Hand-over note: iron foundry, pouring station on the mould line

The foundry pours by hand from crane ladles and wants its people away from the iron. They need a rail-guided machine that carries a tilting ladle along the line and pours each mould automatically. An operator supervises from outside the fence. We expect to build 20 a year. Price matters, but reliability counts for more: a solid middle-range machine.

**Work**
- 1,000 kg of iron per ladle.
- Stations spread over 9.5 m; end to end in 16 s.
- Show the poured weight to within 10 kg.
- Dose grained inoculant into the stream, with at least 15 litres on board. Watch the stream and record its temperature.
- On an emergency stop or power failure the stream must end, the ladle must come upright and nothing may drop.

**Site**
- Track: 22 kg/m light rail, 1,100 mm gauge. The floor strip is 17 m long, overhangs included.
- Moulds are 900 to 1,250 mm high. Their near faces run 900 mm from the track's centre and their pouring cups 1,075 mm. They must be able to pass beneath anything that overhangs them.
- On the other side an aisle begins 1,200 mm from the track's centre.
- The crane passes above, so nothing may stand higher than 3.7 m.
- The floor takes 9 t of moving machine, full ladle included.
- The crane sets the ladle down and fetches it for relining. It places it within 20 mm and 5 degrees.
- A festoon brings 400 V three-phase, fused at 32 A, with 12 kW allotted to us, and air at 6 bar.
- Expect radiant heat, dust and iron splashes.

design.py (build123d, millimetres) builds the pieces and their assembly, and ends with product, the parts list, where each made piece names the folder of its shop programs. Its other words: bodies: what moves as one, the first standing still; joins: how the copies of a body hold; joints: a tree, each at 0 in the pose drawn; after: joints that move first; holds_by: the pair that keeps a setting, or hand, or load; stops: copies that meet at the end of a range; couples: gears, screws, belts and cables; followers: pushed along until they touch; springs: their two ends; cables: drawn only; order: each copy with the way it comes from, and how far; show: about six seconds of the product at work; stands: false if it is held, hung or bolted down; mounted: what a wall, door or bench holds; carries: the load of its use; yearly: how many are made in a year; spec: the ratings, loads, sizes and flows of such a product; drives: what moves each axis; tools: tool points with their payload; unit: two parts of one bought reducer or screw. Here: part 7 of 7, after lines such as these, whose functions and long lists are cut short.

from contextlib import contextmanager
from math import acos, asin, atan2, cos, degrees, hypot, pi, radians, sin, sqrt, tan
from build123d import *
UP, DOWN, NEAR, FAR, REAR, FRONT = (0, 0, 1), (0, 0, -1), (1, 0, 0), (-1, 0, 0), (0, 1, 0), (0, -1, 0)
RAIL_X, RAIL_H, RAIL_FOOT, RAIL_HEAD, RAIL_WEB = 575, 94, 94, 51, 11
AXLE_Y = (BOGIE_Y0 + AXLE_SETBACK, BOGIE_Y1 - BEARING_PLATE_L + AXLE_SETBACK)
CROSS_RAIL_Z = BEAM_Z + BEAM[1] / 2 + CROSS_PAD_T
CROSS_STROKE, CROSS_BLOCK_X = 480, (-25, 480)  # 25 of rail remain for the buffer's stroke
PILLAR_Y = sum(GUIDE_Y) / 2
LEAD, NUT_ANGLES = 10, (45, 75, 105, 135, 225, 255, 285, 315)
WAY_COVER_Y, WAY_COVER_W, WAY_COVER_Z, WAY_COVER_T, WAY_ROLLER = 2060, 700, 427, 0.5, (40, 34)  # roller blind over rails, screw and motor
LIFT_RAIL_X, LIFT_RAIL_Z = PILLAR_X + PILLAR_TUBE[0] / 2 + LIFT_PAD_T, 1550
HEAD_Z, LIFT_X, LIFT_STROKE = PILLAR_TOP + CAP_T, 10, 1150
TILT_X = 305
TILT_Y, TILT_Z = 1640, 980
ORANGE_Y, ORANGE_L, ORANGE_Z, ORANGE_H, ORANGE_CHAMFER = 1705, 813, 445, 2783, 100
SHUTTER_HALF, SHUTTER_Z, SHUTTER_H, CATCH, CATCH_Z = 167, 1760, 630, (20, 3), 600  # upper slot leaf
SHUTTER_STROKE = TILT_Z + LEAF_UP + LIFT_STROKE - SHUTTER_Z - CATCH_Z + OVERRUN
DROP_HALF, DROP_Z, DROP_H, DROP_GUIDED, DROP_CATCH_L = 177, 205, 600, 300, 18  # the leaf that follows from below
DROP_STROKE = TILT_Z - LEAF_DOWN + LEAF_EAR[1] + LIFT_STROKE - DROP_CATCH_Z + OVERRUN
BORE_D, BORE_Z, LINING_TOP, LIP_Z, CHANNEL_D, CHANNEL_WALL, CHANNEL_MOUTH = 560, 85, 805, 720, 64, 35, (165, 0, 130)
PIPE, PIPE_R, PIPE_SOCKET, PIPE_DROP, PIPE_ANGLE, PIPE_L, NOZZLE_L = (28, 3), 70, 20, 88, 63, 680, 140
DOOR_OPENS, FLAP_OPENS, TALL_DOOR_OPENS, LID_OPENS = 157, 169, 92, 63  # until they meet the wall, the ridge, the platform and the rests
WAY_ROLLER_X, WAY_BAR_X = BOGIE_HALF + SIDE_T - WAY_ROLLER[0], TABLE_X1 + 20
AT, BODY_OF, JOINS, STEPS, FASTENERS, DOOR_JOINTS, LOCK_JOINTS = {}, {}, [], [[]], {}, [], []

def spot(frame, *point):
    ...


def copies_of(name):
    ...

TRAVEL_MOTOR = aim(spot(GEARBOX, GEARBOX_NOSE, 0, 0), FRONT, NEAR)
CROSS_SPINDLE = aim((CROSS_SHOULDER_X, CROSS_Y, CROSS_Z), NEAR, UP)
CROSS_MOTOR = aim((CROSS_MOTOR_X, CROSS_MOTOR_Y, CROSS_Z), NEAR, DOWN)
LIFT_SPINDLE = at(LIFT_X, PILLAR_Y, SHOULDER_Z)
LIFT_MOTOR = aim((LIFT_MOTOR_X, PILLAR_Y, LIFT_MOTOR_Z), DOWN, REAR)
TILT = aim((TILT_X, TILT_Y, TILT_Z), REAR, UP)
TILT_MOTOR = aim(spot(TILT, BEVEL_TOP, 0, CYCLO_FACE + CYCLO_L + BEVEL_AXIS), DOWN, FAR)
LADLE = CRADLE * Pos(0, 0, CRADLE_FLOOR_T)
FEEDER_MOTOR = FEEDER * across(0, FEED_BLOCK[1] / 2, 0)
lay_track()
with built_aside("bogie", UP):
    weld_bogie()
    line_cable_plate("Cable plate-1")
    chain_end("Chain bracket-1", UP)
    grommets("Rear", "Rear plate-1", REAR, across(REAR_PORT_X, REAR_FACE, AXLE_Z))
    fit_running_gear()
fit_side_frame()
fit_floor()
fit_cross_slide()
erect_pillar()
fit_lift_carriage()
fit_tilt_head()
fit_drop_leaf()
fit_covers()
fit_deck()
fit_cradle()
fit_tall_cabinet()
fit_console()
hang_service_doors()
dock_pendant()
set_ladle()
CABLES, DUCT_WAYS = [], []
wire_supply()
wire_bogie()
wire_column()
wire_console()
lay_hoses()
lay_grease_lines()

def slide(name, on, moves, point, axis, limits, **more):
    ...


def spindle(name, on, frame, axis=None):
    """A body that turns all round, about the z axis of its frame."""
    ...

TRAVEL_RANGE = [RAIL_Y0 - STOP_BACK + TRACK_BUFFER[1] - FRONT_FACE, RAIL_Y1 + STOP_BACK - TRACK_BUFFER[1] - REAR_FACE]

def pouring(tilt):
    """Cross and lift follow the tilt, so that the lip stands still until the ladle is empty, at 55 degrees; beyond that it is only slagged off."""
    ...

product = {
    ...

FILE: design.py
    "joints": [
        slide("travel", "track", "bogie", (0, AXLE_Y[0], RAIL_H), REAR, TRAVEL_RANGE, lifts_off=True),
        slide("cross", "bogie", "column", (0, PILLAR_Y, CROSS_RAIL_Z), NEAR, [-CROSS_STROKE, 0]),
        slide("lift", "column", "carriage", (LIFT_RAIL_X, PILLAR_Y, TILT_Z), UP, [0, LIFT_STROKE]),
        # The controller limits the tilt by the lift, for at the lowest lift the cradle would meet the deck
        {**spindle("tilt", "carriage", TILT), "moves": "cradle", "range": [-5, 70], "after": {"lift": 600}},
        slide("upper leaf", "column", "upper leaf", (TILT_X, ORANGE_Y, SHUTTER_Z), UP, [0, SHUTTER_STROKE]),
        slide("drop leaf", "column", "drop leaf", spot(AT["Drop leaf-1"], 0, DROP_H, 0), UP, [0, DROP_STROKE], after={"lift": LIFT_STROKE}),
        {**spindle("lid", "cradle", AT["Pivot bar-1"]), "range": [0, LID_OPENS], "holds_by": "hand"},
        spindle("front axle", "bogie", AT["Axle-1"]),
        spindle("rear axle", "bogie", AT["Axle-2"]),
        spindle("travel rotor", "bogie", TRAVEL_MOTOR),
        spindle("cross screw", "bogie", CROSS_SPINDLE, FAR),
        spindle("cross rotor", "bogie", CROSS_MOTOR, FAR),
        spindle("lift screw", "column", LIFT_SPINDLE, DOWN),
        spindle("lift rotor", "column", LIFT_MOTOR),
        spindle("tilt input", "carriage", AT["Tilt reducer input-1"]),
        spindle("tilt rotor", "carriage", TILT_MOTOR),
        spindle("dosing screw", "bogie", FEEDER_MOTOR),
        *DOOR_JOINTS,
        *LOCK_JOINTS,
    ],
    "stops": [
        {"joint": "travel", "at": TRAVEL_RANGE[0], "between": ["Front plate-1", "Track buffer-1"]},
        {"joint": "travel", "at": TRAVEL_RANGE[1], "between": ["Rear plate-1", "Track buffer-3"]},
        {"joint": "cross", "at": 0, "between": ["Striker-1", "Slide buffer-1"]},
        {"joint": "cross", "at": -CROSS_STROKE, "between": ["Striker-1", "Slide buffer-2"]},
        {"joint": "lift", "at": 0, "between": ["Lift carriage-1", "Slide buffer-3"]},
        {"joint": "lift", "at": LIFT_STROKE, "between": ["Lift carriage-1", "Slide buffer-5"]},
        {"joint": "upper leaf", "at": 0, "between": ["Upper leaf-1", "Leaf runner-1"]},
        {"joint": "upper leaf", "at": SHUTTER_STROKE, "between": ["Upper leaf-1", "Leaf runner-1"]},
        {"joint": "drop leaf", "at": 0, "between": ["Drop leaf-1", "Drop runner-1"]},
        {"joint": "drop leaf", "at": DROP_STROKE, "between": ["Drop leaf-1", "Drop runner-1"]},
        {"joint": "lid", "at": 0, "between": ["Lid stop-1", "Ladle shell-1"]},
        {"joint": "lid", "at": LID_OPENS, "between": ["Lid handle-1", "Lid rest-1"]},
    ],

    "couples": [
        {"follows": "front axle", "drive": "travel", "between": ["Wheel-1", "Rail-1"], "friction": True},
        {"follows": "rear axle", "drive": "travel", "between": ["Wheel-3", "Rail-1"], "friction": True},
        {"follows": "travel rotor", "drive": "rear axle", "ratio": 40, "between": ["Travel reducer input-1", "Travel reducer output-1"], "unit": True},
        {"follows": "cross screw", "drive": "cross", "ratio": 360 / LEAD, "between": ["Cross ball screw-1", "Cross ball nut-1"], "unit": True},
        {"follows": "cross rotor", "drive": "cross screw", "between": ["Cross motor pulley-1", "Cross screw pulley-1"], "belt": "Cross belt-1"},
        {"follows": "lift screw", "drive": "lift", "ratio": 360 / LEAD, "between": ["Lift ball screw-1", "Lift ball nut-1"], "unit": True},
        {"follows": "lift rotor", "drive": "lift screw", "between": ["Lift motor pulley-1", "Lift screw pulley-1"], "belt": "Lift belt-1"},
        {"follows": "tilt input", "drive": "tilt", "ratio": 159, "between": ["Tilt reducer input-1", "Tilt reducer output-1"], "unit": True},
        {"follows": "tilt rotor", "drive": "tilt input", "ratio": 10, "between": ["Bevel gearbox input-1", "Bevel gearbox output-1"], "unit": True},
    ],
    "followers": [{"joint": "upper leaf", "between": ["Leaf catch-1", "Lower leaf-1"], "toward": -1},
                  {"joint": "drop leaf", "between": ["Drop catch-1", "Lower leaf-1"], "toward": -1}],
    # The blind's band is drawn off its sprung roller as the column runs back
    "springs": [{"copy": "Way cover band-1", "from": ["bogie", (WAY_ROLLER_X, WAY_COVER_Y, WAY_COVER_Z)], "to": ["column", (WAY_BAR_X, WAY_COVER_Y, WAY_COVER_Z)]}],
    "drives": [
        {"joint": "travel", "by": ["Travel motor-1", "Travel rotor-1"], "rated": 3400, "peak": 6800, "speed": 800, "brake": True},
        {"joint": "cross", "by": ["Cross motor-1", "Cross rotor-1"], "rated": 5000, "peak": 12000, "speed": 200, "brake": True},
        {"joint": "lift", "by": ["Lift motor-1", "Lift rotor-1"], "rated": 38000, "peak": 76000, "speed": 100, "brake": True},
        {"joint": "tilt", "by": ["Tilt motor-1", "Tilt rotor-1"], "rated": 4900, "peak": 9800, "speed": 6, "brake": True},
        {"joint": "dosing screw", "by": ["Feeder motor-1", "Feeder shaft-1"], "rated": 2.5, "peak": 5, "speed": 900},
    ],
    "tools": [{"on": "Lining-1", "at": spot(LADLE, 0, 0, (BORE_Z + LIP_Z) / 2), "payload_kg": 1000}],
    # Supply rails; the foundry's festoon brings mains, line cable and air to the tow arm
    #   400 V three-phase and earth, 32 A: trailing cable 4 x 6 mm2, mains gland, main switch, breaker, two contactors in series, the four drives.
    #     The earth core ends on a screw of its own in the drive rack; each motor is earthed through its cable.
    #   400 V behind the 6 A control breaker: power supply, cabinet cooler, charger of the tilt-back unit.
    #   DC link, 560 to 780 V: common to the four drives. The lift drive's chopper feeds the brake resistor on the roof, which takes the travel's
    #     5.4 kW (2.4 kJ a stop) and the lift's 2.5 kW.
    #   24 V, 20 A: power supply, then the fuse module's two channels. That of 16 A feeds the safety relay and, through its cables, the drives, their
    #     brakes, the weighing amplifier and the pendant's dock; that of 10 A the backup battery, the controller and all on it.
    #   Air, 6 bar: air valve with its regulator at 0.2 bar; switched to the feed head, unswitched to the windows of camera and pyrometer.
    #   Grease: the pump feeds one distributor for the cross blocks and nut, and through the lift chain one for lift blocks, nut and tilt bearings.
    # Motors: one orange hybrid cable each, with power cores, brake pair and encoder pair
    #   Lift motor, 35 A peak, 4 x 4 mm2: lift drive; floor duct, cross chain, head of the pillar.
    #   Tilt motor, 18 A peak, 4 x 2.5 mm2: tilt drive, changeover contactor of the tilt-back unit; floor duct, cross chain, lift chain.
    #   Cross motor, 14 A peak, 4 x 2.5 mm2: cross drive; floor duct, bulkhead windows, window of the drive bed.
    #   Travel motor, 24 A peak, 4 x 2.5 mm2: travel drive; floor duct, grommet in the rear plate.
    #   Feeder motor, 24 V 4 A peak: feeder driver, which the controller supplies and commands and the safety relay enables.
    # Brakes: each motor's holding brake (1 A) on its drive's brake output; the screw brake (2.3 A) on the lift drive's second one.
    # Sensors: two end switches each on the cross and the lift drive, which creep from there to the buffer; two travel switches on the safety relay,
    #   which stops the machine unless it slows down over a cam; the distance sensor on the travel drive's second encoder input; four load cells
    #   through the junction box on the weighing amplifier; camera and pyrometer on the controller.
    # Controller: the green bus runs over the bridge to the amplifier, from drive to drive and to the safety relay, which reports each stop on it; from
    #   there it goes on in the cables of the dock and the line. Outputs for beacon and air valve.
    # Stop circuit: two buttons, the pendant's stop, enabling switch and reset, and through the line cable the fence's gates and buttons lie on the
    #   safety relay's two channels. One cable brakes travel, cross and lift at once; within 1.2 s their brakes close and their torque goes off. Another makes the tilt
    #   drive turn the ladle upright, from 70 degrees in 12 s. After 13 s, or at once if the drive's safety monitor finds that it does not turn back,
    #   its torque goes off, both contactors drop and the tilt's brake closes by its springs.
    # If the mains or the tilt drive fails, the tilt-back unit takes over motor and brake and rights the ladle from its own battery.
    "cables": CABLES,
    "order": STEPS[0],
    "show": [
        {"move": {"cross": -300, "lift": 250, "tilt": -4, **{lock["name"]: 90 for lock in LOCK_JOINTS}}, "seconds": 1},
        {"move": {"travel": 1200, **pouring(-4)}, "seconds": 1.6},
        {"move": {**pouring(14), "dosing screw": 240}, "seconds": 0.9, "steady": True},
        {"move": {**pouring(30), "dosing screw": 600}, "seconds": 0.9, "steady": True},
        {"move": {**pouring(46), "dosing screw": 960}, "seconds": 0.9, "steady": True},
        {"move": pouring(20), "seconds": 0.8, "steady": True},
        {"move": pouring(0), "seconds": 0.6, "steady": True},
        {"move": {"travel": 0, "cross": 0, "lift": 0}, "seconds": 1.4},
    ],
    "carries": [{"on": ["Lining-1"], "newtons": 9810}],
    "spec": {"grams": 7_300_000,  # an estimate: 5,800 kg bare, 800 of ladle, 700 of track
             "volts": 400, "watts": 12000,
             "flows": [{"of": "air", "bar": 0.2, "in": spot(AT["Air fitting-1"], 0, 0, 15), "out": spot(AT["Nozzle-1"], 0, 0, NOZZLE_L - 5), "bore": 3}]},
    "stands": False,
    # The foundry anchors these to its floor and fences the track in, with gates in the stop circuit; anchors and fence are left out
    "mounted": copies_of("Rail") + copies_of("Stop base"),
}
